**Background**

A small firm builds working exhibits to order for science museums. Several customers have asked for a six-wheeled Mars rover model that a visitor can drive by remote control on a smooth indoor floor, behind a low barrier. It should look convincing from 2 m: white equipment body, camera mast, instrument arm, finned generator at the rear, and a name sign. The firm expects to build ten a year, each for a single customer.

**Goals**

- Drive at 0.1 to 0.25 m/s, turn round inside a 1.4 m circle, and follow an arc of any radius.
- Keep all six wheels loaded when any one of them stands on a ramp 50 mm high with a 10° slope.
- Run for 4 hours at an average of 20 W from a 12.8 V supply.
- Show the driver a picture from a camera that pans and tilts.
- Carry a small instrument on the arm, with 50 g to spare.
- Sense obstacles ahead and behind.

**Constraints**

- Driven straight, it passes a doorway 900 mm clear.
- With its arm stowed, it fits the firm's transport case, 1,100 x 950 x 950 mm inside.
- Mass under 25 kg, for a lift by two people.
- A hand leaning on either end of the deck presses with 50 N.
- One latching button at the rear stops all motion. Motion also stops if the control link is lost, and returns only after a deliberate restart.
- Museums charge through a 5.5 x 2.1 mm plug.
- Staff reach fuses and electronics without tools, and replace worn parts with hex keys.
- Dry indoor use at room temperature.
- Parts and labour under €9,000 each, with no money for moulds or dies.

**Design reasoning**

**What the floor and the hands ask**

I estimate 19 kg, so 186 N on six wheels. The hard loads come from people and from the rover's own motors. A 50 N hand on the rear deck edge acts 353 mm behind the suspension pivot and tips the body with 17.6 N m. A wheel that hooks on something is dragged by the other five.

**Keeping six wheels loaded**

Six sprung arms would need more than 17 mm of static sag to keep a wheel loaded beside the ramp, since the body rises there by a third of the 50 mm. That is at most 1.8 N/mm a wheel, and a hand on the deck would push the rear down some 10 mm. I use unsprung rockers and bogies instead. Each rocker pivots 331 mm above the floor, with its front steering axis 311 mm ahead and the bogie pivot 192 mm behind. The bogie's wheels stand 180 mm either side of its pivot. With the weight near the rocker pivot, a front wheel carries 93 N x 192 / 503 = 36 N and each bogie wheel 29 N.

The ramp asks about 11° of the bogie and 3° of the rocker. I allow 25° and 15°. A dowel in a curved slot stops the bogie, and an acetal post in a slot of the floor stops the rocker.

**Holding the body level**

The body must take the mean pitch of the two rockers. A bevel differential would do it, but it needs cut gears and fills the inner ends of the rocker shafts, where I want the cables. A bar across the deck does the same job and looks right. Each rocker shaft carries a 43 mm lever, linked to the bar 177 mm from its middle. The hand load gives 8.8 N m a side, or 205 N in each link. The bar's pivot takes both, 410 N, on a solid aluminium bridge that also carries the mast. The links' rod ends are rated 5.3 kN. Where a link's post meets the bar, 205 N x 16 mm = 3.3 N m needs about 1.5 kN of preload to keep the joint shut, and an M5 screw gives over 4 kN.

**Legs and pivots from stock**

At its 1.6 N m limit a wheel pushes 1.6 / 0.077 = 21 N, so a hooked front wheel sees 104 N from the other five. When reversing, this adds to the wheel's weight and bends the front leg with 104 N x 196 mm + 36 N x 237 mm = 29 N m at its upper socket. A 25 x 2 tube of 6061 has a section modulus of 770 mm³, so it sees 38 MPa, against about 240 MPa at yield. The leg and bogie tubes are sawn, drilled and polished, and held in slit clamps. One jaw of each clamp is tapped, since a lock nut there would want a spanner. Welded legs would need a fixture and straightening, and could not be changed singly. The junctions are milled from 6061, which needs no tooling at ten a year. The foot has its bearing seats and stop slots alike on both faces, so one part serves both sides.

**Steering beside the channel**

Each corner hangs from a folded 38 mm channel that holds the steering servo. Setting the channel over the wheel would allow equal swing both ways, but its floor would have to rise from 112 mm to above the tyre's top at 154 mm. I leave it beside the tyre. A straight wheel then clears it by 17 mm, and little toe-out is possible. So each corner swings from 10° of toe-out to 170° of toe-in. For more toe-out the wheel goes round to the other side of its axis and its motor reverses, which gives every arc.

A hooked wheel turns the steering with 104 N x 62 mm = 6.4 N m. A 3.2 N m servo with 270° of travel could be geared only 1.45:1 over the 186° between the stops, giving 4.6 N m, which is too little. A two-turn servo allows 52:20 and gives 8.3 N m at stall. Hooked at the tyre's outer edge, 88 mm out, the wheel gives 9.2 N m and can force the servo round. The servo reports its angle, so the computer must stop the wheels then. Two flanged bearings carry the corner, so the servo's spline takes only torque and the pinion's tooth force.

Left open, the gears could draw in a finger where they mesh. A guard milled from 6061 hangs from the channel's floor round the pinion, and ends 1 mm from the gear's teeth. The gearbox swings 3 mm below it and the lock of the motor's cable tie 1.2 mm; at the steering's stops the tyre stays over 3 mm away. The guard's threads take two of the servo's screws and a tapped strip takes the other two, where lock nuts would want a spanner.

**Wheel drives**

Wheels are 154 mm across. A 264:1 gearmotor turns them at 20 rpm, which is 0.16 m/s. On the 10° ramp at the full 25 kg, each wheel needs 43 N / 6 x 0.077 m = 0.55 N m against 1.2 N m rated. The drive boards limit current to 0.8 A, or 1.6 N m, so the rover stalls at a wall: lifting a front wheel up it takes 2.7 N m. Each hub runs in its own pair of 8 x 16 x 5 bearings, so the gearmotor shaft carries no wheel load.

**A body without moulds**

A formed shell would look smooth, but its mould would be spread over ten bodies a year. I use a frame of nineteen 20 mm slotted beams, faced with laser-cut ABS. Raised plates and dummy rivets give the relief. Shoulders, generator, sensor pods and ribbed blocks are printed in nylon powder, which needs no tool.

**Head and arm**

The mast brings the camera's aerial to about 0.81 m, inside the case. The arm reaches about 385 mm from its swing axis. Left pointing forward, it would make the rover about 1.15 m long, so it folds across the front wall into a rest. Lifting 50 g at 402 mm, the probe and the tube takes 0.37 N m of a servo rated at 0.65 N m.

**Power, stopping and cables**

A 12.8 V, 8 Ah lithium iron phosphate pack holds 102 Wh. Two relays in series feed motors and servos, and every relay coil is fed through the stop button. A holding relay drops when the computer's pulses cease, and only the start button sets it again. Logic stays alive. Three ultrasonic rangers face each way.

Two 6.5 mm harnesses a side leave through the hollow rocker shafts, so the swing only twists them. One runs along the rear leg and one inside the front leg. Both end in plugs, and short loops go on to the motors and steering servos.

**Assembly and service**

The frame comes first. The bridge, with rocker bearings, levers and bar, is built on the bench and lowered in as one. Floor and electronics follow, then side walls and rockers, end walls, mast and arm. The deck's two halves go in last. Magnets hold them, and each slides out from under the bar by hand. The battery's strap has two screws.

The arm's lift servo is held by socket screws in two tapped strips. The screws of the camera's tilt servo and the arm's swing servo run in M3 threads cut in the nylon, 7 and 9.5 mm long. Inserts 4.2 mm across would leave only 0.6 mm of wall beside the slot for the servo's lead.

Spare bearings come as units, seated in their housings and on any shaft that is bonded into them, and the bar's links come set to length. Only the camera's pan spindle comes loose, because its servo's horn sets its height. With a new pan servo or bearing, a new spindle is screwed down on the horn and bonded by hand into a new bearing, which comes seated in its plate.

**Against the brief**

- Speed: met, 0.16 m/s.
- Turning circle: met, 1.14 m over the rear tyres.
- Any arc: met, but below about 2.35 m radius the rover pauses up to 1.5 s while its inner wheels swing round.
- Ramp: met for travel and torque.
- Four hours at 20 W: 5.1 h by capacity; the average draw is to be tested, with the brakes if they prove necessary.
- Camera and obstacle sensing: fitted; picture and coverage to be tested. The driver's control and screen aren't in the model yet and have to be chosen.
- Arm: met, 0.37 of 0.65 N m.
- Doorway: met, 804 mm wide.
- Case: met, 920 mm long with the wheels at their worst angle, 804 mm wide with them straight, and under 820 mm high.
- Mass: 19 kg estimated; to be weighed.
- Hand on the deck: met in the running gear, 205 N a link against 5.3 kN, with the posts' joints shut; the deck sheet's flex is to be tested.
- Stop and restart: missed in part, since the arm sinks when it is swung out; the rest is provided, and to be tested on every rover.
- Charging plug: met, by a 5.5 x 2.1 mm socket in the front wall.
- Look: white body, mast, arm, finned generator and two signs are fitted; the signs still need their lettering, and the view from 2 m is to be judged.
- Dry indoor use: nothing needs sealing; the heat inside the closed body is to be measured over a four-hour run.
- Access: met. Fuses and boards are reached without tools.
- Repair with hex keys: met for the parts that wear, except the steering servos. Their leads are crimped into the legs' plugs, so each spare comes with its contacts crimped on and a pin to release the old ones. Wheels and the arm's servos need nothing else, and gearmotors only a new cable tie. The rear steering servos and the camera's two servos need new ties for their leads, the camera's also new tape, and its pan servo and bearing a drop of retaining compound. Bearings are changed as units. The lock nuts that stay hold tubes, plug trays and the frame, which don't wear.
- Cost: not costed; parts and labour must be summed against the €9,000 before release. Stock tube and profile, laser-cut sheet, hobby servos and the absence of moulds serve it.

Some weak spots remain. Away from their mesh the steering gears are open, and the wheels swing close to their channels, so the barrier matters. There are no brakes: after a stop, gear friction alone holds the rover on the level, but holding on a ramp is untested. If it creeps there after a stop, at 25 kg, the gearmotors need spring-applied brakes, which add length and cost and draw current whenever the rover drives. Swung out without power, the arm sinks. A spring at the lift joint must balance it well enough for the unpowered servo to hold the rest, with and without the 50 g. What that servo holds has to be measured before the spring and its anchors can be sized. If staff lift a rear wheel while it is swung fully inboard, its tyre touches the body at about 78 mm, so wheels are set straight before lifting.

Neither the spring nor any brakes are in the model that follows. The hold on the ramp, the arm's balance, the choice of the driver's control and screen, and the costing all hold up its release.

design.py (build123d, millimetres) builds the pieces and their assembly, and ends with product, the parts list, where each made piece names the folder of its shop programs. Its other words: bodies: what moves as one, the first standing still; joins: how the copies of a body hold; joints: a tree, each at 0 in the pose drawn; stops: copies that meet at the end of a range; loops: pins that close a linkage; couples: gears, screws, belts and cables; rolls: how it runs on the floor; cables: drawn only; order: each copy with the way it comes from, and how far; show: about six seconds of the product at work; along: threaded on before the wire is fixed; carries: the load of its use; yearly: how many are made in a year; spec: the ratings, loads, sizes and flows of such a product; drives: what moves each axis; tools: tool points with their payload. Part 1 of 5:

FILE: design.py
"""Six-wheeled exhibit rover: rocker-bogie chassis, four steered corners, camera mast and a stowed arm.

+x is forward, -y is the right side."""

from collections import defaultdict, namedtuple
from functools import cache
from math import acos, atan2, cos, degrees, hypot, pi, radians, sin, tan

from build123d import *


def polar(r, angle):
    return r * cos(radians(angle)), r * sin(radians(angle))


def square(a, b, x=0, y=0):
    """The corners of a rectangle a by b about (x, y)."""
    return [(x + i * a / 2, y + k * b / 2) for i in (-1, 1) for k in (-1, 1)]


X, Y, Z = Vector(1, 0, 0), Vector(0, 1, 0), Vector(0, 0, 1)
UP = (Align.CENTER, Align.CENTER, Align.MIN)
SIDES = {"right": -1, "left": 1}
PITCH = {2.5: 0.45, 3: 0.5, 4: 0.7, 5: 0.8}  # ISO metric coarse
CLEAR = {2.5: 2.9, 3: 3.4, 4: 4.5, 5: 5.5}
LEAD = 0.4  # lead-in chamfer
PRESS = 0.03  # a pressed shaft is this much over its hole
SLIP = 0.03  # a pilot, or a journal that is bonded in its bearing, is this much under its hole
FLOAT, SHORT = 0.1, 0.5  # a spacer is this much longer than the gap between its bearings; a shaft ends this much short of its clamped rings
WASHER_T = {4: 1.5, 5: 1.2}  # the washers that clamp inner rings
DOWEL_OVER, DOWEL_UNDER = 0.012, 0.02  # a dowel (m6) over its size, and the reamed hole that it is pressed into under it
SMALL_DOWEL_OVER, SMALL_DOWEL_UNDER = 0.006, 0.01  # the same, up to 3 mm
Hole3 = namedtuple("Hole3", "at way d depth thread", defaults=[0])  # thread: its length; d is then the thread's size

# Body shell
HALF_L, HALF_W, BELLY, TOP = 308, 235, 185, 388
PANEL, PLATE, SIGN, DECK = 3, 2, 3, 4
WALL_TOP = TOP - 1
DECK_X, DECK_Y = 304, 230
SEAM, SEAM_X, SEAM_FOOT, PIVOT_HOLE = 2, 36, (153, 208), 42
FRONT_SEAM_Y = 80  # the front wall is two panels
NOTCH_X, NOTCH_Y, NOTCH_Z = 286, -178, 348  # the corner that makes room for the arm
RIVET_D, RIVET_HEAD, RIVET_RISE, RIVET_HOLE = 2.5, 5, 1.3, 2.6
LEDGE = (290, 8, 6)
BEARER_X, BEARER_FLANGE, BEARER_SCREW = -150, 16, -9  # under the rear deck
REST_Y, REST_L, REST_HALF, REST_SCREWS = 100, 80, 29, (-30, 30)  # under the halves' inner edges
REST_FLANGE = 35  # reaches out past the bar's edge, so that a half is laid on it in sight and then slid home
DECK_TIP = 5.4  # a half is tipped so far to draw it out from under the bar

# Frame of 20 x 20 profile, slot 6
BEAM, SLOT, LIP, SLOT_WIDE, SLOT_DEEP, CORE = 20, 6.2, 1.6, 11, 6.1, 4.2
END_X, RAIL_Y = HALF_L - PANEL - BEAM / 2, HALF_W - PANEL - BEAM / 2
INNER_X, INNER_Y = END_X - BEAM / 2, RAIL_Y - BEAM / 2
RAIL_Z, LONG_RAIL_Z, SHORT_RAIL_Z = 218, 346, 314
LOW_BEAM_Z, REAR_BEAM_Z, FRONT_BEAM_Z, FLOOR_BEAM_X = 211, 353, 330, -40
UPRIGHT_XS, UPRIGHT_TOP = (2, 152), 376
JOINT_BORE, JOINT_DEEP = 9, 6.2  # counterbore for an M5 cap screw
SUPPORT_SEAT_Z, SUPPORT_BOLT_Z = 306, 358  # the rockers' support plates are bolted through the middle uprights
MAGNET = (15, 3)  # they hold the deck down
KEEPER_POST, KEEPER_Y = (10, 2), 160  # diameter and wall; they carry the keepers under the deck's front edge
FLOOR_T, FLOOR_FLANGE, FLOOR_X, FLOOR_Y = 1.5, 18, 283, 231
FLOOR_TOP = RAIL_Z - BEAM / 2
FLOOR_SCREWS = [(x, s * RAIL_Y) for x in (-240, 60, 240) for s in (-1, 1)] + [(FLOOR_BEAM_X, s * 70) for s in (-1, 1)]

# Raised plates and their rivets, as (x, z) on the sides and (y, z) on the ends
SIDE_SCREWS_A = [(-268, LONG_RAIL_Z), (-28, LONG_RAIL_Z), (-268, RAIL_Z), (-118, RAIL_Z)]
SIDE_SCREWS_B = [(UPRIGHT_XS[1], LONG_RAIL_Z), (272, SHORT_RAIL_Z), (272, RAIL_Z), (182, RAIL_Z)]
SIDE_SCREWS_C = [(116, RAIL_Z)]
PLATE_A = [(-280, 202), (-62, 202), (26, 308), (26, 362), (-280, 362)]
PLATE_B = [(166, 202), (286, 202), (286, 362), (72, 362), (72, 314)]
PLATE_C = [(-44, 202), (146, 202), (51, 315)]
DOTS_A = ([(-268 + 30 * i, LONG_RAIL_Z) for i in range(10)] + [(-268, RAIL_Z + 32 * i) for i in range(4)]
          + [(-238 + 30 * i, RAIL_Z) for i in range(6)] + [(-68 + 20 * i, RAIL_Z + 24 * i) for i in range(5)])
DOTS_B = ([(92 + 30 * i, LONG_RAIL_Z) for i in range(7)] + [(272, RAIL_Z + 32 * i) for i in range(4)]
          + [(182 + 30 * i, RAIL_Z) for i in range(3)] + [(152 - 20 * i, 246 + 24 * i) for i in range(4)])
DOTS_C = [(-14 + 26 * i, RAIL_Z) for i in range(6)] + [(51 + s * (45 - 20 * i), 242 + 24 * i) for s in (-1, 1) for i in range(2)] + [(51, 290)]
PLATE_D = [(52, 197), (146, 197), (146, 278), (212, 278), (212, 366), (52, 366)]
PLATE_E = [(-148, 197), (-56, 197), (-56, 274), (-148, 274)]
PLATE_F = [(-212, 286), (-53, 286), (-53, 366), (-212, 366)]
REAR_SCREWS_D = [(64, REAR_BEAM_Z), (199, REAR_BEAM_Z), (64, LOW_BEAM_Z), (134, LOW_BEAM_Z)]
REAR_SCREWS_E = [(-66, LOW_BEAM_Z), (-138, LOW_BEAM_Z)]
REAR_SCREWS_F = [(-60, REAR_BEAM_Z), (-204, REAR_BEAM_Z)]
DOTS_D = ([(64 + 27 * i, REAR_BEAM_Z) for i in range(6)] + [(64, LOW_BEAM_Z + 28 * i) for i in range(5)] + [(88, LOW_BEAM_Z), (111, LOW_BEAM_Z)]
          + [(134, LOW_BEAM_Z + 27 * i) for i in range(4)] + [(166, 292), (199, 292), (199, 322)])
DOTS_E = [(-66 - 24 * i, z) for i in range(4) for z in (LOW_BEAM_Z, 263)] + [(-66, 237), (-138, 237)]
DOTS_F = REAR_SCREWS_F + [(-204, 325), (-204, 297)]
FRONT_SCREWS = [(y, z) for y in (-120, 66) for z in (LOW_BEAM_Z, FRONT_BEAM_Z)]
FRONT_END_SCREWS = [(120, LOW_BEAM_Z), (130, FRONT_BEAM_Z), (196, FRONT_BEAM_Z)]
PLATE_R = 9
SIGN_SIZE, REAR_SIGN, DECK_SIGN = (126, 58), (-131, 323), (198, 4)

# Wall fittings
POD_BASE, POD_FACE, POD_WALL, POD_RECESS = 76, (46, 64), 2.5, 3
POD_Y, POD_Z, POD_MID_Z = 192, {-1: 236, 1: 246}, 232  # the front corner pods stand above the swing of the plug trays
CORNER_POD, MIDDLE_POD = (9, 21, 23), (0, 22, 0)  # its face: shift, height, slant
POD_SCREWS, POD_CABLE, POD_WAY = [(-16, -10), (-16, 10)], (6, 0), 14  # the way passes a four-pole plug
RANGER, TRANSDUCER, TRANSDUCER_PITCH, RANGER_LAMPS = (21, 46, 1.6), (16, 12), 26, [(8, -4), (8, 4)]
SHROUD_Z, SHROUD_D, SHROUD_BORE, SHROUD_MOUTH, SHROUD_RISE, SHROUD_CUP = 314, 60, 45, 54, 21, 50  # the mouth is wide enough to twist the head
BUTTON_H, BUTTON_STROKE = 39, 5
SHROUD_SUNK = BUTTON_H - BUTTON_STROKE - SHROUD_RISE - 2  # latched, the head is still 2 proud of the rim
BUTTON_HOLE = 22.3  # IEC 60947-5-1 push button, 22 mm
SWITCH_AT, START_AT, JACK_AT, START_STROKE = (-40, 290), (0, 290), (40, 290), 1.5

# Deck fittings
SHOULDER_AT, SHOULDER_BASE, SHOULDER_TOP, SHOULDER_H, SHOULDER_WALL = (-303, 226), (160, 144), (70, 80), 120, 2.6
SHOULDER_LEAN = (1, 16)  # how far the top stands in from the rear and from the outer side
SHOULDER_SCREWS = [(28, -26), (14, -124), (136, -26), (136, -120)]
GENERATOR_X, GENERATOR_WALL, GENERATOR_SCREWS = -304, 2.5, (24, 216)
GENERATOR = [(0, 25), (4, 31), (12, 35), (36, 35), (36, 38), (42, 38), (42, 35), (52, 35), (52, 38), (58, 38), (58, 34),
             (208, 34), (208, 38), (224, 38), (231, 34), (234, 26)]  # (along, radius)
GENERATOR_STUDS, FIN_LUGS = (47, 30), (21, 193)  # along, and angle from the top; along
FIN_SPAN, FIN_TIP, FIN_T, FIN_ANGLES, FIN_TABS, FIN_TAB = (8, 214), 98, 2, (-58, 0, 58), (85, 180), 20
RIB_PITCH, RIB_BASE, RIB_H = 10, 3, 5
LONG_RIBS, SHORT_RIBS = (17, 70, -128, 155), (8, 82, 188, 153)  # count, width, x of the first, y of the middle
SHOULDER_RIBS, SHOULDER_RIB_BASE, SHOULDER_RIB_H = (12, 58, 16), 1.5, 4  # count, width, and the first one's distance from the foot of the slope

# Wheels and their drives; z runs outboard from the steering axis
WHEEL_R, WHEEL_W, WHEEL_IN = 77, 54, 36
RIM_R, RIM_BORE_R, RIM_LIP_R, RIM_LIP = 69, 67, 71.5, 2
SPOKES, SPOKE_W, SPOKE_BACK, SPOKE_R = 6, 7, 35, 3.5
NAVE_R, NAVE_TOP, NAVE_FACE, NAVE_RINGS, NAVE_BORE, NAVE_PCD = 22, 47, 45, (12.5, 23), 20, 33
TREAD_DEEP, TREAD_BLOCKS, TREAD_GAP = 2.5, 52, 2
KNUCKLE, KNUCKLE_L, KNUCKLE_WALL, KNUCKLE_R, KNUCKLE_PILOT, KNUCKLE_SCREWS = 40, 36, 4, 1, 12, square(22, 18)
MOTOR_D, MOTOR_GEARS, MOTOR_CAN, MOTOR_ENCODER = 32, 30, (28, 40), (24, 16)
MOTOR_SHAFT, MOTOR_SHAFT_L, MOTOR_FLAT, MOTOR_PILOT, MOTOR_PCD = 6, 18, 2.5, 16, 26
MOTOR_SCREWS = [polar(MOTOR_PCD / 2, 45 + 90 * i) for i in range(4)]
COUPLER_D, COUPLER_L, COUPLER_SCREWS, AXLE_FLAT = 15.8, 30, (7, 22), 3.3
HUB_FLANGE, HUB_T = 40, 7
HUB_FACE = WHEEL_IN + SPOKE_BACK
AXLE_HOUSING_D, AXLE_HOUSING_PILOT, AXLE_HOUSING_FLANGE, AXLE_HOUSING_T = 21, 22, 35, 4  # two bearings, the outer one under the tyre's middle
AXLE_HOUSING_SCREWS = [polar(14, 90 * i) for i in range(4)]

# Flanged ball bearings: bore, outside, width, flange, its thickness, outside of the inner ring
Bearing = namedtuple("Bearing", "d D B flange t ring")
Bearing.seat = property(lambda b: b.D - 0.015)  # N7, pressed
Bearing.bonded_seat = property(lambda b: b.D + 0.02)  # G7, for retaining compound
Bearing.gap = lambda b, length: length - 2 * (b.B - b.t)  # between two of them, in a housing of that length
F688 = Bearing(8, 16, 5, 18, 1.1, 10.6)
F6800 = Bearing(10, 19, 5, 21, 1, 13)
F6704 = Bearing(20, 27, 4, 30, 0.8, 22.6)
F6804 = Bearing(20, 32, 7, 35, 1.5, 23.6)
F6805 = Bearing(25, 37, 7, 40, 1.5, 28.6)

# Standard servo, 25-tooth spline: the ears' underside is z = 0, the long end lies toward -x
SERVO_L, SERVO_W, SERVO_EARS, SERVO_EAR_T, SERVO_UP, SERVO_DOWN = 40.4, 20, 54.5, 2.5, 10, 26.7
SERVO_MID, SERVO_COLLAR, SERVO_TIP, SPLINE = -10.1, 11.6, 15.4, 5.9
SERVO_HOLES = square(49.5, 10, SERVO_MID)
SERVO_WINDOW = (SERVO_L + 0.5, SERVO_W + 0.5)
SERVO_SCREWS, SERVO_SCREW_HEAD, SERVO_SEAMS = square(35, 14.6, SERVO_MID), (3.4, 1.2), (-21, -2)  # of its case
SERVO_END, BOOT, BOOT_Z = SERVO_MID + SERVO_L / 2, (4, 2), 6 - SERVO_DOWN  # the lead leaves the short end through a boot: diameter, length
LEAD_NOTCH = (6, 4.6)  # length and width; it passes the boot, with the lead folded back
HORN_TOP, HORN_D, HORN_T = 16.9, 20, 4.5
HORN_HOLES = [polar(7, 45 + 90 * i) for i in range(4)]
SERVO_STRIP, SERVO_STRIP_NOTCH = (7.7, 17, 4), (6.85, 0, 9)  # tapped for two of the ears' screws; its notch passes the steering block's screw

# Corner channels; x runs from the steering axis along the channel
CHANNEL, CHANNEL_T, CHANNEL_START, CHANNEL_L, CHANNEL_Z = 38, 1.5, 9, 84, 131
CHANNEL_MID, CHANNEL_FLOOR = CHANNEL_START + CHANNEL_L / 2, CHANNEL_Z - CHANNEL / 2
PATTERN_PITCH, PATTERN_R, PATTERN_BIG = 19, 9.75, 12  # the 3/4 inch pattern of robot channel
PATTERN_START, PATTERN_COUNT = 20.5, 4
NOSE_SCREW_X, SOCKET_X = CHANNEL_START + 5.5, CHANNEL_START + CHANNEL_L - 5.5
INSERT_W, INSERT_H, INSERT_START, SOCKET_L = 34.8, 31, 77, 30
TRAY_START, TRAY_L, TRAY_X, TRAY_PLUG_X = 43, 38, CHANNEL_MID, 67  # its screws stand at TRAY_X
TRAY_NOTCH, TRAY_BEVEL = (WHEEL_R + 1, 68), 14  # its inboard half gives way to the tyre (radius, end) and to the body's corner
MODULE, GEAR_TEETH, PINION_TEETH, BACKLASH, GEAR_T = 1, 52, 20, 0.1, 6
GEAR_CENTRES, STEER_RATIO = MODULE * (GEAR_TEETH + PINION_TEETH) / 2, GEAR_TEETH / PINION_TEETH
STEER_STALL = 3.2  # N m at the steering servo's spline; a third of it may be asked for good
STEER_WINDOW = (SERVO_L + 0.2, SERVO_W + 0.2)  # close, so that it locates the pinion
KNUCKLE_TOP = WHEEL_R + KNUCKLE / 2
NOSE_R, NOSE_END, NOSE_STEP, NOSE_H = 12, 18.5, 10, 17
NOSE_BOTTOM = CHANNEL_Z - INSERT_H / 2
NOSE_FOOT = NOSE_BOTTOM - CHANNEL_FLOOR - CHANNEL_T  # the block stands on the channel's floor, as the servo does
NOSE_DOWEL, NOSE_DOWEL_IN, NOSE_DOWEL_Y = (3, 8), 6, 6.5  # two of them set the gears' centres
NOSE_DOWEL_HOLE = 3.1  # reamed in the channel's floor, with room for both dowels at once
GEAR_HUB_H = NOSE_BOTTOM - F688.t - KNUCKLE_TOP
STEER_STACK = NOSE_BOTTOM + NOSE_H + F688.t + FLOAT - KNUCKLE_TOP  # to the top of the upper inner ring
STEER_SHAFT_L = STEER_STACK - SHORT
MIDDLE_X, RISER_D = 27, 36  # where the middle wheel hangs under its channel
# A corner steers through half a turn, round the end of its channel, and so takes every heading: for a toe-out of more than 10 degrees,
# as on the inside of an arc, it stands at 180 less that angle, inboard of the channel, and its motor runs the other way.
TOE, STEER_STOPS = 45, (-13, 173)  # toe-in from straight ahead
STEER_MARGIN = 3  # the controller ends its travel so far short of each stop
STEER_RANGE = (STEER_STOPS[0] + STEER_MARGIN, STEER_STOPS[1] - STEER_MARGIN)
STEER_PIN, STEER_PIN_R = (6, 18), 14.5  # it stands on the gear, and at each stop meets a tongue of the channel's floor
STEER_PIN_AHEAD = 90 - sum(STEER_STOPS) / 2  # of the wheel's axle, so that the two tongues are alike
STEER_STOP_X = STEER_PIN_R * sin(radians(-STEER_STOPS[0] - STEER_PIN_AHEAD)) + (STEER_PIN[0] + DOWEL_OVER) / 2
GEAR_HUB_D, GEAR_HUB_WAY = 14, 15  # the hub turns between the tongues
GUARD_SPAN, GUARD_W, GUARD_T, GUARD_WALL = (-42, 16), 30, 4, 2.5  # over the gears' mesh; x as in the servo
GUARD_ROOM, GUARD_FLOOR, GUARD_GAP = (-14, 14.5), 1.5, 1  # the pinion's room: its end and depth; the gap lies round the gear's tips

# Rockers and bogies
TUBE, TUBE_WALL, TUBE_BORE = 25, 2, 25.15  # drawn tube to EN 754-7, within 0.1
PIVOT_X, PIVOT_Z, ROCKER_Y, BOGIE_Y = 49, 331, 266, 312
APEX_TILT, APEX, APEX_WALL, APEX_BACK, APEX_SPAN, APEX_DIVIDER, APEX_R = 36, 38, 3, 4, (-58, 72), (-20, -15), 7  # round corners
BOSS_W, SOCKET_DEEP, BLEND_R = 32, 22, 9
JAW, EAR, CLAMP_BOLT, SLIT, SAW_CUT = 12, 20, 16, 3, 1.5  # tube clamps: two jaws, freed by a saw cut and drawn shut by an M4 screw through their ears
SOCKET_PIN = 4  # from a socket's floor to the M3 screw that clocks its tube
REAR_LEG_S, FRONT_LEG_SLOPE, KNEE_X = -38, 45, 95
APEX_PILOT, APEX_SCREWS, APEX_DOWEL, APEX_DOWEL_AT = 22, square(22, 22), (5, 10), (16.5, 0)  # the dowel holds the body's pitch
APEX_STRAP, APEX_STRAP_AT, APEX_TOP_SCREWS = (40, 10, 1.5), (-17, 12), (-22, -2, 24)  # on its top wall; the first two screws hold the strap
APEX_LOW_SCREW = (-5, 32)  # under its bottom wall, beside the rear leg
APEX_RING = [polar(10.5, 22.5 + 45 * i) for i in range(8)]  # small holes round the way into the front leg
HARNESS_HOLE, HARNESS_EXIT = 15, 42  # passes a six-pole plug endwise
LEG_TIES, BOGIE_TIE = (82, 172), 40
PLUG_TIE, BOGIE_SAG = -4.7, 9  # from the middle of the foot's plug; the leads hang in a loop so far below the bogie's pivot
REAR_LEG_L = (PIVOT_Z - CHANNEL_Z - REAR_LEG_S * sin(radians(APEX_TILT))) / cos(radians(APEX_TILT))
BOGIE_X = PIVOT_X + REAR_LEG_S * cos(radians(APEX_TILT)) - REAR_LEG_L * sin(radians(APEX_TILT))
FRONT_LEG_L = (PIVOT_Z - APEX_SPAN[1] * sin(radians(APEX_TILT)) - CHANNEL_Z) / sin(radians(FRONT_LEG_SLOPE))
FRONT_X = PIVOT_X + APEX_SPAN[1] * cos(radians(APEX_TILT)) + FRONT_LEG_L * cos(radians(FRONT_LEG_SLOPE)) + KNEE_X
BOGIE_HALF = 180
BOGIE_TUBE_L = 2 * BOGIE_HALF + MIDDLE_X - 2 * INSERT_START
FOOT_W, FOOT_R, FOOT_SOCKET, FOOT_BLEND = 34, 22, 22, 7
STUB_AT, STUB_D, STUB_BORE, STUB_WALL, STUB_END, LOBE = (33, -24), 19, 19.15, 3, 165, 32
SADDLE_L, SADDLE_H, SADDLE_GAP, SADDLE_WRAP, SADDLE_BOLTS, AXLE_SEAT = 44, 34, 2.5, 6, (-13, 13), 13
SADDLE_BACK = BOGIE_Y - ROCKER_Y - FOOT_W / 2 - SADDLE_GAP
STOP_PIN, STOP_PIN_SEAT, STOP_PIN_R, STOP_SLOT = (6, 24), 13.5, 16, 7  # trapped between tube and slot floor
ROCKER_RANGE, BOGIE_RANGE = 15, 25
POST_Y, POST_D, POST_L, POST_BLOCK = 197, 25, 134, 30
POST_X, STUB_Z = BOGIE_X + STUB_AT[0], CHANNEL_Z + STUB_AT[1]
HARNESS_D, MOTOR_LEAD_D, LEAD_D, TIE_W = 6.5, 3.5, 2.5, 3  # the harness: up to six power cores of 1.55 and ten signal cores of 1, in a sleeve
LEG_PLUG, MOTOR_PLUG, MOTOR_TIE = (24, 14, 9), (6, 8, 22), -35
LEG_WAY, LEG_WAY_L, CAP_L, CAP_WALL = 16, 8, 6, 0.8
GROMMET_X, GROMMET_HOLE, GROMMET_BORE, GROMMET_FLANGE, GROMMET_BARB, GROMMET_LIP = 12, 20, 15, 25, 21, 2.5

# Rocker bearings, levers and links
SUPPORT_T, SUPPORT_Z, SUPPORT_HOLE = 4, (298, 366), 5.2
SUPPORT_WINDOW = (46, 24, 112, 322)  # length, height and middle
HOUSING_D, HOUSING_FLANGE, HOUSING_T, HOUSING_SPAN = 44, 65, 6, (-15, 19)
HOUSING_SCREWS = [polar(28, 45 + 90 * i) for i in range(4)]
LINER_D, LINER_BORE, LINER_PROUD = 18.9, 18, 3  # takes both harnesses, and their board plugs endwise
SHAFT_BORE, SHAFT_NECK, SHAFT_FLANGE, SHAFT_FLANGE_T = 19, 27, 42, 7
DOG, DOG_SCREW_L = (3.5, 2.5), 10  # ISO 4028, M5
SHAFT_FACE = ROCKER_Y - APEX / 2
LEVER_R, LEVER_L, LEVER_T, LEVER_Y = 20, 43, 12, 182
LEVER_BOSS = INNER_Y + HOUSING_SPAN[0] - F6805.t - LEVER_Y
# ISO 12240-4 female rod end M5
ROD_END_D = 5  # bore in the ball (H7)
ROD_END_TH = 5  # thread
ROD_END_B = 8  # ball width
ROD_END_C = 6  # eye width
ROD_END_HEAD = 16  # eye diameter
ROD_END_BALL = 11.11  # ball diameter
ROD_END_H = 27  # ball's centre to the end of the shank
ROD_END_TL = 11  # thread length
ROD_END_NECK = 9  # shank diameter
ROD_END_AF = 9  # hexagon across flats
ROD_END_HEX = 4  # hexagon length
MAST_X, LINK_Y, LINK_Z = 109, LEVER_Y - 1 - ROD_END_B / 2, PIVOT_Z + LEVER_L
BRIDGE_W, BRIDGE_T, BRIDGE_Z, BRIDGE_PITCH = 50, 10, 351, 30
BRIDGE_XS = (MAST_X - BRIDGE_PITCH / 2, MAST_X + BRIDGE_PITCH / 2)
LINK_POST_FOOT, LINK_POST_TIP = 16, 8
CLIP_D, CLIP_W, CLIP_T, CLIP_SCREW, CLIP_END = 6, 10, 1.2, 11, 16  # nylon P-clip, one size under its harness
CLIP_X, CLIP_YS = -21, (84, 116)  # from the middle of the bridge

# Differential bar
BAR_Z, BAR_T = TOP + 2, 6
BAR = [(52, 10), (22, 214), (12, 229)]  # half width at each distance from the middle
BAR_HUB_D, BAR_HUB_SEAT, BAR_HUB_L = 42, 34, 26
BAR_POCKET, BAR_RIM, BAR_POCKET_DEEP = (28, 160), 8, 3.5  # in its underside

# Mast and head
MAST_FLANGE, MAST_FLANGE_T, MAST_BORE, MAST_WALL, MAST_SEAT, MAST_SPIGOT = 62, 5, 12, 3, F6704.d, 25
MAST_FOOT_Z, MAST_SCREWS = BRIDGE_Z + BRIDGE_T / 2, square(BRIDGE_PITCH, 40)
COLLAR_Z, COLLAR_D, COLLAR_H, COLLAR_FLOOR, COLLAR_SCREW = BAR_Z + BAR_T + F6704.t, 32, 11, 2.2, 6.5
MAST_Z, MAST_HOLE, MAST_HOLE_Z, TAPE_Z, MAST_LEAD_ANGLE = COLLAR_Z + COLLAR_FLOOR, 11, 414, 490, 180
MAST_TIES, POST_TIES, STAND_TIE_Y = (424, 504), (566, 592), -24
CAGE_Z, CAGE_T, CAGE_H, CAGE_SIZE, CAGE_MID = 546, 6, 50, (70, 42), 5
CAGE_POSTS, PAN_POST_L = square(60, 32, CAGE_MID), 30
PLUG_HEAD, PLUG_L, PLUG_SCREWS, PLUG_PIN = 2, 18, [(0, -6), (0, 6)], 12
MAST_L = CAGE_Z - PLUG_HEAD - MAST_Z
PAN_HORN_Z, CAGE_TOP = CAGE_Z + CAGE_T + PAN_POST_L + HORN_TOP, CAGE_Z + 2 * CAGE_T + CAGE_H
YOKE_Z, YOKE_BASE, YOKE_SPAN, YOKE_CHEEK, YOKE_R = 612, 8, (-28, 44), 5, 22
TILT_Z, PAN, TILT = 657, -70, 5
TILT_SERVO = YOKE_SPAN[1] - YOKE_CHEEK - HORN_TOP
CRADLE_TOP, CRADLE_T, CRADLE_R, CRADLE_WALL = 35, 7, 21, 7
CRADLE_IDLER = YOKE_SPAN[0] + YOKE_CHEEK + 1
HEAD_PLATE, HEAD_T, HEAD_SCREWS = (98, 124), 6, square(24, 20)
CAMERA, CAMERA_AT, CAMERA_YAW, CAMERA_LEAN = (22, 76, 68), (15, 18, 22), -11, 6
STAND, STAND_AT = (86, 98, 9), (2, 6)

# Arm
SWING_AT, SWING_EARS_Z = (329, -206), 379
MOUNT_Z, MOUNT_T, MOUNT_FLOOR, MOUNT_WALL = FRONT_BEAM_Z + BEAM / 2, 5, 11, 3
MOUNT_SCREWS = [(END_X, -RAIL_Y), (END_X, -187)]
BUSH, BUSH_FLANGE, BUSH_PLAY, IDLER_L = (5, 7, 5), (11, 1), 0.5, 6  # opposite each horn a plastic bush turns on a shoulder screw
BRACKET_T, BRACKET_W, BRACKET_CHEEK, BRACKET_WEB, BRACKET_WEB_Z = 2.5, 24, 24, -41, (-31, -10)
BRACKET_LOW = MOUNT_Z - SWING_EARS_Z - HORN_TOP - BUSH_PLAY - BUSH_FLANGE[1]  # the top of its lower lug
CHEEK_TOP, CHEEK_HOLES_Z, FORK_Z, FORK_TIP = 10, (-12, -22, -32), (-39, 21), 10
ARM_HUB_W, ARM_HUB_T, ARM_HUB_SINK, ARM_SOCKET, ARM_TUBE, ARM_L, PROBE = 22, 16, (6, 4), (12, 34), 12, 350, (22, 40)
ARM_PIN, ARM_EXIT = 9, 32
LIFT_AT = (BRACKET_CHEEK + BRACKET_T + BUSH_FLANGE[1] + BUSH_PLAY + ARM_HUB_T, -18, -19)  # the middle of the lift horn's face
BRACKET_BACK = LIFT_AT[0] + HORN_TOP - SERVO_EAR_T
ARM_DROOP, ARM_SLOPES = 9, (-60, 65)  # stowed below level; swung out, it goes from the probe just over the floor to well above the deck
ARM_REST_Y, ARM_REST_PLATE, ARM_REST_WEB, ARM_REST_PITCH = 100, (32, 5), 8, 22  # on the front wall, under the stowed tube's end
ARM_REST_SCREWS = [(ARM_REST_Y + s * ARM_REST_PITCH / 2, FRONT_BEAM_Z) for s in (-1, 1)]
ARM_REST_REACH = SWING_AT[0] + LIFT_AT[0] - ARM_HUB_T / 2 - HALF_L
ARM_REST_Z = SWING_EARS_Z + HORN_TOP + LIFT_AT[2] - (ARM_REST_Y - SWING_AT[1] - LIFT_AT[1]) * tan(radians(ARM_DROOP)) - FRONT_BEAM_Z

# Electrics on the floor
BATTERY, BATTERY_X, STRAP_W, STRAP_FOOT, TRAY_LIP = (65, 151, 94), 234, 26, 20, 18
PAD, PAD_FITTED, BATTERY_PLAY = (24, 140, 5), 3.4, 0.8  # the foam is squeezed by a third
BATTERY_TABS = [(s * 23, -58) for s in (-1, 1)]
BOARD, BOARD_T, BOARD_HOLES, BOARD_LIFT = (72, 100), 1.6, square(64, 92), 8
POWER_SIZE, POWER_HOLES = (90, 130), square(82, 122) + [(-41, 0), (41, 0)]
DRIVE_BOARDS, POWER_BOARD = {"right": (55, -112), "middle": (55, 0), "left": (55, 112)}, (146, 0)
COMPUTER, COMPUTER_AT, COMPUTER_HOLES = (85, 56), (-160, 0), square(58, 49, -10)
USB_A_PLUG, USB_MINI_PLUG = 42, 32  # straight plugs; they go in between their sockets and the floor's beam
CONVERTERS = {"6 V": (146, -128), "5 V": (146, 120)}
CONVERTER_SIZES = {"6 V": (74, 74, 32), "5 V": (46, 58, 22)}
CONVERTER_HOLES = {volts: [(0, s * (size[1] / 2 + 5)) for s in (-1, 1)] for volts, size in CONVERTER_SIZES.items()}
BOARD_Z = FLOOR_TOP - FLOOR_T + BOARD_LIFT
STRAP_END = BATTERY[1] / 2 + FLOOR_T + STRAP_FOOT
STRAP_SCREW_Y = STRAP_END - 7
DRIVE_PLUGS = {"power": (29, 0), "motor 1": (17, -42), "motor 2": (17, 42), "servo 1": (-20, -42), "servo 2": (-20, -33), "servo 3": (-20, -24),
               "ranger 1": (-19, 28), "ranger 2": (-19, 42), "probe": (-3, 42), "link": (-34, 0)}
POWER_PLUGS = {"battery": (37, -45), "charge": (37, -26), "switch": (37, -12), "5 V": (26, 57), "stop": (13, 58), "start": (2, 58),
               "computer": (-20, 58), "6 V": (-32, -13), "servos": (-1.5, -56), "right": (6, -38), "middle": (-13, -38), "left": (-32, -38)}
SERVO_PLUG_PEGS = [(s * 6.17, -3) for s in (-1, 1)]  # Molex Mega-Fit, two poles


# ---------------------------------------------------------------- features that many pieces share

def tapped(at, way, d, length):
    """A blind thread, drilled four pitches deeper."""
    return Hole3(at, way, d, length + 4 * PITCH[d], length)


def tapped_through(at, way, d, length):
    return Hole3(at, way, d, length, length)


def drill(holes):
    for h in holes:
        with Locations(Plane(h.at, z_dir=h.way)):
            Cylinder(h.d / 2, h.thread or h.depth, align=UP, mode=Mode.SUBTRACT)
            if 0 < h.thread < h.depth:
                core = (h.d - PITCH[h.d]) / 2
                Cylinder(core, h.depth, align=UP, mode=Mode.SUBTRACT)
                with Locations((0, 0, h.depth)):
                    Cone(core, 0, 0.6 * core, align=UP, mode=Mode.SUBTRACT)


def seat(at, way, d, depth):
    """A flat-bottomed bore with its lead-in."""
    with Locations(Plane(at, z_dir=way)):
        Cylinder(d / 2, depth, align=UP, mode=Mode.SUBTRACT)
        Cone(d / 2 + LEAD, d / 2, LEAD, align=UP, mode=Mode.SUBTRACT)


def half_section(outside, inside=()):
    """The half section of a round piece: both lists hold (radius, z) with z rising."""
    inside = inside or [(0, outside[0][1]), (0, outside[-1][1])]
    with BuildSketch(Plane.XZ) as section:
        Polygon(*outside, *inside[::-1], align=None)
    return section.sketch


def step(d, z0, z1, start=0, end=0):
    """One diameter of a turned piece, with chamfers at its ends (negative in a bore)."""
    r = d / 2
    return ([(r - start, z0), (r, z0 + abs(start))] if start else [(r, z0)]) + ([(r, z1 - abs(end)), (r - end, z1)] if end else [(r, z1)])


def blind_thread(d, mouth, length, way):
    """The inside of a piece that is tapped on its axis, from the mouth inward."""
    core = (d - PITCH[d]) / 2
    deep = length + 4 * PITCH[d]
    return [(d / 2, mouth), (d / 2, mouth + way * length), (core, mouth + way * length), (core, mouth + way * deep),
            (0, mouth + way * (deep + 0.6 * core))]


def flat_sketch(corners, radius=0, holes=()):
    """A polygon with rounded corners and holes (x, y, d)."""
    with BuildSketch() as flat:
        Polygon(*corners, align=None)
        if radius:
            fillet(flat.vertices(), radius)
        for d in {h[2] for h in holes}:
            with Locations(*[h[:2] for h in holes if h[2] == d]):
                Circle(d / 2, mode=Mode.SUBTRACT)
    return flat.sketch


def oblong(x0, y0, x1, y1):
    return [(x0, y0), (x1, y0), (x1, y1), (x0, y1)]


def centred(a, b, x=0, y=0):
    return oblong(x - a / 2, y - b / 2, x + a / 2, y + b / 2)


def sized(points, d):
    return [(x, y, d) for x, y in points]


def sheet(sketch, thickness):
    with BuildPart() as piece:
        extrude(sketch, amount=thickness, dir=Z)
    return piece.part


def turned(outside, inside=(), holes=()):
    with BuildPart() as piece:
        revolve(half_section(outside, inside), Axis.Z)
        drill(holes)
    return piece.part


def tube(d, wall, length, holes=()):
    with BuildPart() as piece:
        with BuildSketch():
            Circle(d / 2)
            Circle(d / 2 - wall, mode=Mode.SUBTRACT)
        extrude(amount=length)
        drill(holes)
    return piece.part


def across(d, z, hole, way=X):
    """A hole square through a tube of diameter d."""
    return Hole3(Z * z - way * (d / 2), way, hole, d)


def spacer(b, housing):
    """The sleeve between two inner rings; it takes the clamp, so that none of it passes through the balls."""
    return tube(b.ring, (b.ring - b.d - 0.2) / 2, b.gap(housing) + FLOAT)


def clamp_on(socket, ear):
    """A clamp lies on its socket's mouth, with z out of the socket and x toward its ears."""
    return Plane(socket.at, x_dir=ear, z_dir=-socket.way)


def clamp_bolt(clamp):
    return clamp.from_local_coords((CLAMP_BOLT, 0, -JAW / 2))


def jaw_holes(at, way, width):
    """For a clamp's screw: clear through the first jaw, tapped in the second."""
    return [Hole3(at, way, CLEAR[4], width / 2), tapped_through(at + way * width, -way, 4, width / 2)]


def slit(clamp):
    """Parts the ears, and frees the jaws from the block."""
    outward = (Align.MIN, Align.CENTER, Align.MAX)
    with Locations(clamp):
        Box(EAR + 2, SLIT, JAW + SAW_CUT, align=outward, mode=Mode.SUBTRACT)
        with Locations((0, 0, -JAW)):
            Box(EAR + 2, 2 * EAR, SAW_CUT, align=outward, mode=Mode.SUBTRACT)


def bent_section(path, t, plane):
    """The section of sheet folded along a path through its middle; the inside radius is one thickness."""
    with BuildSketch(plane) as section:
        with BuildLine():
            FilletPolyline(*path, radius=1.5 * t)
            offset(amount=t / 2, kind=Kind.INTERSECTION)
        make_face()
        for end, before in ((path[0], path[1]), (path[-1], path[-2])):
            with Locations(Location(end, degrees(atan2(end[1] - before[1], end[0] - before[0])))):
                Rectangle(t, 1.5 * t, align=(Align.MIN, Align.CENTER), mode=Mode.SUBTRACT)
    return section.sketch


def u_section(width, depth, t, plane):
    """Sheet folded to a U of that inside width and depth; its mouth lies on the plane's origin, its floor toward x."""
    with BuildSketch(plane) as section:
        RectangleRounded(2 * (depth + t), width + 2 * t, 2 * t)
        RectangleRounded(2 * depth, width, t, mode=Mode.SUBTRACT)
        split(bisect_by=Plane.YZ)
    return section.sketch


def gear_sketch(teeth):
    """Involute teeth of 20 degrees, the first on the x axis."""
    pitch = MODULE * teeth / 2
    base, tip, root = pitch * cos(radians(20)), pitch + MODULE, pitch - 1.25 * MODULE
    involute = lambda r: tan(acos(min(base / r, 1))) - acos(min(base / r, 1))
    half = lambda r: degrees((pi * MODULE / 2 - BACKLASH) / (2 * pitch) + involute(pitch) - involute(r))
    with BuildSketch() as gear:
        with BuildLine():
            for a in (360 / teeth * i for i in range(teeth)):
                for s in (-1, 1):
                    ThreePointArc(*[polar(r, a + s * half(r)) for r in (root, pitch, tip)])
                ThreePointArc(polar(tip, a - half(tip)), polar(tip, a), polar(tip, a + half(tip)))
                ThreePointArc(polar(root, a + half(root)), polar(root, a + 180 / teeth), polar(root, a + 360 / teeth - half(root)))
        make_face()
    return gear.sketch


def blend(sketch, inner, outer):
    """Rounds the hollow corners of an outline for the cutter, and breaks the others."""
    face = sketch.faces()[0]
    filled = lambda v: sum(face.is_inside(Vector(v) + Vector(polar(0.5, 10 * i + 3))) for i in range(36))
    with BuildSketch() as outline:
        add(face)
        if hollow := [v for v in outline.vertices() if filled(v) > 18.5 + 0.6]:
            fillet(hollow, inner)
        face = outline.sketch.faces()[0]
        if sharp := [v for v in outline.vertices() if filled(v) < 16]:
            fillet(sharp, outer)
    return outline.sketch


# ---------------------------------------------------------------- frame

def beam_outline():
    h = BEAM / 2
    half = [(h - 0.8, h), (SLOT / 2, h), (SLOT / 2, h - LIP), (SLOT_WIDE / 2, h - LIP), (SLOT_WIDE / 2, SLOT_WIDE / 2 + 1),
            (h - SLOT_DEEP - 1, h - SLOT_DEEP)]
    side = half + [(-x, y) for x, y in half[::-1]]
    return [(x * c - y * s, x * s + y * c) for c, s in ((1, 0), (0, 1), (-1, 0), (0, -1)) for x, y in side]


def beam_threads(length, ends):
    return [Hole3(Z * z, Z * way, 5, 19, 15) for z, way in ((0, 1), (length, -1)) if way in ends]


def beam(length, joints, ends):
    """joints: (z, the face that takes the screw's head); ends: 1 if the lower end is tapped M5, -1 if the upper."""
    with BuildPart() as piece:
        with BuildSketch():
            Polygon(*beam_outline(), align=None)
            Circle(CORE / 2, mode=Mode.SUBTRACT)
        extrude(amount=length)
        for z, face in joints:
            mouth = Z * z + face * (BEAM / 2)
            drill([Hole3(mouth, -face, CLEAR[5], BEAM), Hole3(mouth, -face, JOINT_BORE, JOINT_DEEP)])
        drill([Hole3(h.at, h.way, h.d, h.thread) for h in beam_threads(length, ends)])
    return piece.part


CORNER_FOOT, UPRIGHT_FOOT = LOW_BEAM_Z - BEAM / 2, RAIL_Z + BEAM / 2
BEAMS = {
    "bottom_rail": (2 * INNER_X, [(x + INNER_X, -Y) for x in UPRIGHT_XS] + [(FLOOR_BEAM_X + INNER_X, X * s) for s in (-1, 1)], (1, -1)),
    "cross_beam": (2 * INNER_Y, [], (1, -1)),
    "long_rail": (UPRIGHT_XS[0] - BEAM / 2 + INNER_X, [], (1, -1)),
    "short_rail": (INNER_X - UPRIGHT_XS[1] - BEAM / 2, [], (1, -1)),
    "middle_upright": (UPRIGHT_TOP - UPRIGHT_FOOT, [(LONG_RAIL_Z - UPRIGHT_FOOT, X), (SHORT_RAIL_Z - UPRIGHT_FOOT, -X)]
                       + [(z - UPRIGHT_FOOT, Y * s) for z in (SUPPORT_SEAT_Z, SUPPORT_BOLT_Z) for s in (-1, 1)], (1, -1)),
    "rear_upright": (UPRIGHT_TOP - CORNER_FOOT, [(z - CORNER_FOOT, -X) for z in (RAIL_Z, LONG_RAIL_Z)]
                     + [(z - CORNER_FOOT, Y * s) for z in (LOW_BEAM_Z, REAR_BEAM_Z) for s in (-1, 1)], (-1,)),
    "front_upright": (MOUNT_Z - CORNER_FOOT, [(z - CORNER_FOOT, X) for z in (RAIL_Z, SHORT_RAIL_Z)]
                      + [(z - CORNER_FOOT, Y * s) for z in (LOW_BEAM_Z, FRONT_BEAM_Z) for s in (-1, 1)], (-1,)),
}


def make_bottom_rail():
    return beam(*BEAMS["bottom_rail"])


def make_cross_beam():
    return beam(*BEAMS["cross_beam"])


def make_long_rail():
    return beam(*BEAMS["long_rail"])


def make_short_rail():
    return beam(*BEAMS["short_rail"])


def make_middle_upright():
    return beam(*BEAMS["middle_upright"])


def make_rear_upright():
    return beam(*BEAMS["rear_upright"])


def make_front_upright():
    return beam(*BEAMS["front_upright"])


KEEPER_FOOT = FRONT_BEAM_Z + BEAM / 2


def make_keeper_post():
    return tube(*KEEPER_POST, UPRIGHT_TOP - KEEPER_FOOT)


def moved(points, at):
    return [(x + at[0], y + at[1]) for x, y in points]


BOARD_POSTS = [p for at in DRIVE_BOARDS.values() for p in moved(BOARD_HOLES, at)] + moved(POWER_HOLES, POWER_BOARD)
COMPUTER_POSTS = moved(COMPUTER_HOLES, COMPUTER_AT)
FLOOR_NUTS = [p for volts, at in CONVERTERS.items() for p in moved(CONVERTER_HOLES[volts], at)] + [(BATTERY_X, s * STRAP_SCREW_Y) for s in (-1, 1)]
CLINCH_HOLE = {2.5: 4.2, 3: 4.2, 4: 5.4}


def post_reach(angle, side):
    """Where one flank of the stop post cuts the floor when the rocker has swung by that angle."""
    a, arm = radians(angle), PIVOT_X - POST_X - side * POST_D / 2
    reach = [PIVOT_X - (arm + (PIVOT_Z - z) * sin(a)) / cos(a) for z in (FLOOR_TOP, FLOOR_TOP - FLOOR_T)]
    return max(reach) if side > 0 else min(reach)


def floor_openings():
    with BuildSketch() as openings:
        back, front = post_reach(ROCKER_RANGE, -1), post_reach(-ROCKER_RANGE, 1)
        with Locations(*[((back + front) / 2, s * POST_Y) for s in (-1, 1)]):
            RectangleRounded(front - back, POST_D + 4, 6)
        for points, d in ((FLOOR_SCREWS, CLEAR[4]), (BOARD_POSTS + COMPUTER_POSTS, CLINCH_HOLE[3]), (FLOOR_NUTS, CLINCH_HOLE[4])):
            with Locations(*points):
                Circle(d / 2)
    return openings.sketch


def both_halves(half):
    """A symmetric path from its right half."""
    return [(-u, v) for u, v in half[::-1]] + half


FLOOR_PATH = both_halves([(FLOOR_X - FLOOR_T / 2, -FLOOR_T / 2), (FLOOR_X - FLOOR_T / 2, -FLOOR_FLANGE)])
STRAP_Y, BATTERY_TRAY_X = (BATTERY[1] + FLOOR_T) / 2 + BATTERY_PLAY, (BATTERY[0] + FLOOR_T) / 2 + BATTERY_PLAY
STRAP_H = BATTERY[2] + PAD_FITTED
STRAP_PATH = both_halves([(STRAP_Y, STRAP_H + FLOOR_T / 2), (STRAP_Y, FLOOR_T / 2), (STRAP_END, FLOOR_T / 2)])
BATTERY_TRAY_PATH = both_halves([(BATTERY_TRAY_X, FLOOR_T / 2), (BATTERY_TRAY_X, TRAY_LIP)])
STRAP_HOLES = [Hole3((0, s * STRAP_SCREW_Y, 0), Z, 5, FLOOR_T) for s in (-1, 1)]


def make_floor():
    with BuildPart() as floor:
        extrude(bent_section(FLOOR_PATH, FLOOR_T, Plane.XZ), amount=FLOOR_Y, both=True)
        extrude(floor_openings(), amount=FLOOR_T, dir=-Z, mode=Mode.SUBTRACT)
    return floor.part


def make_battery_strap():
    with BuildPart() as strap:
        extrude(bent_section(STRAP_PATH, FLOOR_T, Plane.YZ), amount=STRAP_W / 2, both=True)
        drill(STRAP_HOLES)
    return strap.part


def make_battery_tray():
    with BuildPart() as tray:
        extrude(bent_section(BATTERY_TRAY_PATH, FLOOR_T, Plane.XZ), amount=STRAP_END, both=True)
        drill(STRAP_HOLES)
    return tray.part


BEARER_Z = LONG_RAIL_Z + BEAM / 2
BEARER_H = TOP - DECK - BEARER_Z
REST_H = TOP - DECK - MAST_FOOT_Z


def folded_rail(path, length, screws):
    with BuildPart() as rail:
        extrude(bent_section(path, FLOOR_T, Plane.XZ), amount=length / 2, both=True)
        drill([Hole3((x, y, 0), Z, CLEAR[4], FLOOR_T) for x, y in screws])
    return rail.part


def make_deck_bearer():
    low, high = FLOOR_T / 2, BEARER_H - FLOOR_T / 2
    return folded_rail([(-BEARER_FLANGE, low), (0, low), (0, high), (BEARER_FLANGE, high)], 2 * FLOOR_Y,
                       [(BEARER_SCREW, s * RAIL_Y) for s in (-1, 1)])


def make_deck_rest():
    low, high = FLOOR_T / 2, REST_H - FLOOR_T / 2
    return folded_rail(both_halves([(REST_HALF, low), (REST_HALF, high), (REST_HALF + REST_FLANGE, high)]), REST_L, [(0, y) for y in REST_SCREWS])


# ---------------------------------------------------------------- walls, plates and deck

def dotted(dots, screws):
    return [(*p, CLEAR[3] if p in screws else RIVET_HOLE) for p in dots]

def side_panel(end, dots, screws, notched=False):
    """The rear (-1) or front (1) part of a side wall; the seam runs through the rocker's hole."""
    g = end * SEAM / 2
    seam = [(SEAM_X + g, WALL_TOP), (SEAM_X + g, PIVOT_Z), (PIVOT_X + g / 3, PIVOT_Z), (SEAM_FOOT[0] + g / 3, SEAM_FOOT[1]),
            (SEAM_FOOT[0] + g / 3, BELLY)]
    corner = [(HALF_L, NOTCH_Z), (NOTCH_X, NOTCH_Z), (NOTCH_X, WALL_TOP)] if notched else [(end * HALF_L, WALL_TOP)]
    corners = seam + [(end * HALF_L, BELLY)] + corner
    return sheet(flat_sketch(corners[::end], holes=dotted(dots, screws) + [(PIVOT_X, PIVOT_Z, PIVOT_HOLE)]), PANEL)


def make_rear_side_panel():
    return side_panel(-1, DOTS_A + DOTS_C, SIDE_SCREWS_A + SIDE_SCREWS_C)


def make_left_front_panel():
    return side_panel(1, DOTS_B, SIDE_SCREWS_B)


def make_right_front_panel():
    return side_panel(1, DOTS_B, SIDE_SCREWS_B, notched=True)


def make_long_side_plate():
    return sheet(flat_sketch(PLATE_A, PLATE_R, dotted(DOTS_A, SIDE_SCREWS_A)), PLATE)


def make_short_side_plate():
    return sheet(flat_sketch(PLATE_B, PLATE_R, dotted(DOTS_B, SIDE_SCREWS_B)), PLATE)


def make_gable_plate():
    return sheet(flat_sketch(PLATE_C, PLATE_R + 3, dotted(DOTS_C, SIDE_SCREWS_C)), PLATE)


def make_large_rear_plate():
    return sheet(flat_sketch(PLATE_D, PLATE_R, dotted(DOTS_D, REAR_SCREWS_D)), PLATE)


def make_small_rear_plate():
    return sheet(flat_sketch(PLATE_E, PLATE_R, dotted(DOTS_E, REAR_SCREWS_E)), PLATE)


def make_sign_plate():
    return sheet(flat_sketch(PLATE_F, PLATE_R, dotted(DOTS_F, REAR_SCREWS_F)), PLATE)


def make_sign():
    return sheet(flat_sketch(centred(*SIGN_SIZE), 2), SIGN)


def pods(end):
    """y, z and the way that the pod's x points."""
    return [(-POD_Y, POD_Z[end], -Y), (0, POD_MID_Z, -Z), (POD_Y, POD_Z[end], Y)]


def pod_holes(end):
    spot = lambda y, z, way, p: (y + way.Y * p[0] + abs(way.Z) * p[1], z + way.Z * p[0] + abs(way.Y) * p[1])
    return ([(*spot(*pod, p), CLEAR[3]) for pod in pods(end) for p in POD_SCREWS]
            + [(*spot(*pod, (POD_CABLE[0] * abs(pod[2].Y), 0)), POD_WAY) for pod in pods(end)])


END_Y = HALF_W - PANEL - 0.5


def make_rear_wall():
    holes = dotted(DOTS_D + DOTS_E + DOTS_F, REAR_SCREWS_D + REAR_SCREWS_E + REAR_SCREWS_F) + pod_holes(-1) + [(0, SHROUD_Z, SHROUD_CUP + 0.3)]
    return sheet(flat_sketch(oblong(-END_Y, BELLY, END_Y, WALL_TOP), holes=holes), PANEL)


def make_front_wall():
    seam = FRONT_SEAM_Y - SEAM / 2
    corners = [(-END_Y, BELLY), (seam, BELLY), (seam, WALL_TOP), (NOTCH_Y, WALL_TOP), (NOTCH_Y, MOUNT_Z - 1), (-END_Y, MOUNT_Z - 1)]
    holes = sized(FRONT_SCREWS, CLEAR[3]) + [h for h in pod_holes(1) if h[0] < seam] + sized([SWITCH_AT, START_AT], 12.2) + [(*JACK_AT, 8.2)]
    return sheet(flat_sketch(corners, holes=holes), PANEL)


def make_front_wall_end():
    seam = FRONT_SEAM_Y + SEAM / 2
    holes = sized(FRONT_END_SCREWS, CLEAR[3]) + sized(ARM_REST_SCREWS, CLEAR[4]) + [h for h in pod_holes(1) if h[0] > seam]
    return sheet(flat_sketch(oblong(seam, BELLY, END_Y, WALL_TOP), holes=holes), PANEL)


def make_deck_ledge():
    return sheet(flat_sketch(centred(*LEDGE[:2])), LEDGE[2])


def shoulder_screws(side):
    return [(SHOULDER_AT[0] + x, side * (SHOULDER_AT[1] + y)) for x, y in SHOULDER_SCREWS]


DECK_SCREWS = shoulder_screws(-1) + shoulder_screws(1) + [(GENERATOR_X + x, 0) for x in GENERATOR_SCREWS]


def deck_half(corners, holes=()):
    """The halves meet under the bar, with openings for its hub and its two pins."""
    with BuildPart() as deck:
        extrude(flat_sketch(corners, holes=holes), amount=DECK, dir=Z)
        with BuildSketch():
            with Locations((MAST_X, 0)):
                Circle(BAR_HUB_D / 2 + 2)
                with Locations((0, -LINK_Y), (0, LINK_Y)):
                    SlotOverall(LINK_POST_FOOT + 25, LINK_POST_FOOT + 3)
        extrude(amount=DECK, mode=Mode.SUBTRACT)
    return deck.part


def make_rear_deck():
    return deck_half(oblong(-DECK_X, -DECK_Y, MAST_X - 0.25, DECK_Y), sized(DECK_SCREWS, CLEAR[3]))


def make_front_deck():
    x = MAST_X + 0.25
    return deck_half([(x, -DECK_Y), (NOTCH_X, -DECK_Y), (NOTCH_X, NOTCH_Y), (DECK_X, NOTCH_Y), (DECK_X, DECK_Y), (x, DECK_Y)])


PILOT = 2.3  # for a 2.9 tapping screw


def shoulder_form(inset):
    """The left shoulder's outside, or the room inside it; the origin is its rear outer corner."""
    with BuildPart() as form:
        for z, (a, b), (dx, dy), r in ((0, SHOULDER_BASE, (0, 0), 5), (SHOULDER_H - inset, SHOULDER_TOP, SHOULDER_LEAN, 9)):
            with BuildSketch(Plane.XY.offset(z)):
                with Locations((dx + a / 2 - 0.12 * inset, -dy - b / 2)):
                    RectangleRounded(a - 2.24 * inset, b - 2.1 * inset, r - inset / 2)
        loft(ruled=True)
        fillet(form.faces().sort_by(Axis.Z)[-1].edges(), 6 - inset)
    return form.part


@cache
def make_left_shoulder():
    outer_lean = SHOULDER_LEAN[1] / SHOULDER_H
    inner_lean = (SHOULDER_BASE[1] - SHOULDER_TOP[1] - SHOULDER_LEAN[1]) / SHOULDER_H
    with BuildPart() as room:
        add(shoulder_form(SHOULDER_WALL))
        for x, y in SHOULDER_SCREWS:  # screw lugs on the side walls
            with Locations((x, y + (20 if y > -SHOULDER_BASE[1] / 2 else -20), 0)):
                Box(9, 49, 12, align=UP, mode=Mode.SUBTRACT)
    with BuildPart() as shoulder:
        add(shoulder_form(0))
        add(room.part, mode=Mode.SUBTRACT)
        for origin, normal, size in (((30, -outer_lean * 100, 100), (0, 1, outer_lean), (28, 22)),
                                     ((55, inner_lean * 44 - SHOULDER_BASE[1], 44), (0, -1, inner_lean), (46, 16))):
            with BuildSketch(Plane(origin, X, normal)):  # sunk panels
                RectangleRounded(*size, 1.5)
            extrude(amount=1.4, both=True, mode=Mode.SUBTRACT)
        drill([Hole3((x, y, 0), Z, PILOT, 10) for x, y in SHOULDER_SCREWS])
    return shoulder.part


def make_right_shoulder():
    with BuildPart() as shoulder:
        add(mirror(make_left_shoulder(), Plane.XZ, mode=Mode.PRIVATE))
    return shoulder.part


def make_generator():
    length, bore = GENERATOR[-1][0], min(r for _, r in GENERATOR[2:-2]) - GENERATOR_WALL
    room = [(GENERATOR_WALL, 0), (length - GENERATOR_WALL, 0), (length - GENERATOR_WALL, 24), (length - 12, bore), (14, bore), (GENERATOR_WALL, 23)]
    with BuildPart() as generator:
        with BuildSketch():
            Polygon((0, 0), (length, 0), *GENERATOR[::-1], align=None)
            Polygon(*room, align=None, mode=Mode.SUBTRACT)
        revolve(axis=Axis.X, revolution_arc=180)
        with Locations(*[(x, 0, 0) for x in GENERATOR_SCREWS]):  # screw posts
            Cylinder(4, bore + 1, align=UP)
        drill([Hole3((x, 0, 0), Z, PILOT, 10) for x in GENERATOR_SCREWS])
        with Locations(*[Rot(s * GENERATOR_STUDS[1], 0, 0) * Pos(GENERATOR_STUDS[0], 0, bore + 1) for s in (-1, 1)]):  # studs between the rings
            Cylinder(2.5, 6.5, align=UP)
        with Locations(*[(x, s * (FIN_T / 2 + 1.6), bore + 1) for x in FIN_LUGS for s in (-1, 1)]):  # lugs at the root of the upright fin
            Box(10, 3, 8, align=UP)
        for angle in FIN_ANGLES:
            with Locations(Rot(angle, 0, 0)):
                with Locations(*[(x, 0, bore - 2) for x in FIN_TABS]):
                    Box(FIN_TAB + 0.4, FIN_T + 0.2, 8, align=UP, mode=Mode.SUBTRACT)
    return generator.part


def make_fin():
    (start, waist), (end, _), band = GENERATOR[10], GENERATOR[11], GENERATOR[9][1] + 0.3
    tabs = [p for x in FIN_TABS for p in ((x - FIN_TAB / 2, waist), (x - FIN_TAB / 2, waist - 5), (x + FIN_TAB / 2, waist - 5),
                                          (x + FIN_TAB / 2, waist))]
    root = [(FIN_SPAN[0], band), (start + 1, band), (start + 1, waist), *tabs, (end - 1, waist), (end - 1, band), (FIN_SPAN[1], band)]
    return sheet(flat_sketch(root + [(FIN_SPAN[1], FIN_TIP), (FIN_SPAN[0], FIN_TIP)]), FIN_T)


def ribbed_block(count, width, base=RIB_BASE, high=RIB_H):
    rib = [(0.5, base), (RIB_PITCH / 2 - 1, base + high), (RIB_PITCH / 2 + 1, base + high), (RIB_PITCH - 0.5, base)]
    with BuildPart() as block:
        with BuildSketch(Plane.XZ):
            Polygon((0.5, 0), (count * RIB_PITCH - 0.5, 0), *[(x + RIB_PITCH * i, z) for i in range(count) for x, z in rib][::-1], align=None)
        extrude(amount=width / 2, both=True)
    return block.part


def make_long_ribbed_block():
    return ribbed_block(*LONG_RIBS[:2])


def make_short_ribbed_block():
    return ribbed_block(*SHORT_RIBS[:2])


def make_shoulder_ribs():
    return ribbed_block(*SHOULDER_RIBS[:2], SHOULDER_RIB_BASE, SHOULDER_RIB_H)


def pod_face(shift, height, slant):
    return Plane((shift, 0, height), (cos(radians(slant)), 0, -sin(radians(slant))), (sin(radians(slant)), 0, cos(radians(slant))))


def pod_form(face, size, inset):
    with BuildPart() as form:
        for plane, (a, b) in ((Plane.XY, (POD_BASE, POD_BASE)), (face, size)):
            with BuildSketch(plane):
                Ellipse(b / 2 - inset, a / 2 - inset - 0.01, rotation=90)
        loft(ruled=True)
    return form.part


def pod(shape, size):
    face = pod_face(*shape)
    with BuildPart() as room:
        add(pod_form(face, size, POD_WALL + 0.5))
        split(bisect_by=face.offset(-POD_RECESS - POD_WALL), keep=Keep.BOTTOM)
        with Locations(*POD_SCREWS):
            Cylinder(4, 40, align=UP, mode=Mode.SUBTRACT)
    with BuildPart() as shell:
        add(pod_form(face, size, 0))
        add(room.part, mode=Mode.SUBTRACT)
        with BuildSketch(face):
            Ellipse(size[0] / 2 - 3.5, size[1] / 2 - 3)
        extrude(amount=POD_RECESS, both=True, mode=Mode.SUBTRACT)
        drill([Hole3(face.origin, -face.z_dir, POD_WAY, POD_RECESS + POD_WALL + 1)] + [Hole3((x, y, 0), Z, PILOT, 10) for x, y in POD_SCREWS])
    return shell.part


def make_corner_pod():
    return pod(CORNER_POD, POD_FACE)


def make_middle_pod():
    return pod(MIDDLE_POD, (POD_FACE[0] + 6, POD_FACE[1] - 2))


def make_button_shroud():
    back = -SHROUD_SUNK - 2
    return turned(step(SHROUD_CUP, back, 0, 1) + [(SHROUD_D / 2, 0), (SHROUD_D / 2 - 0.5, SHROUD_RISE - 0.5), (SHROUD_D / 2 - 1, SHROUD_RISE)],
                  step(BUTTON_HOLE, back, -SHROUD_SUNK) + step(SHROUD_BORE, -SHROUD_SUNK, 0) + step(SHROUD_MOUTH, 8, SHROUD_RISE, 0, -0.5))
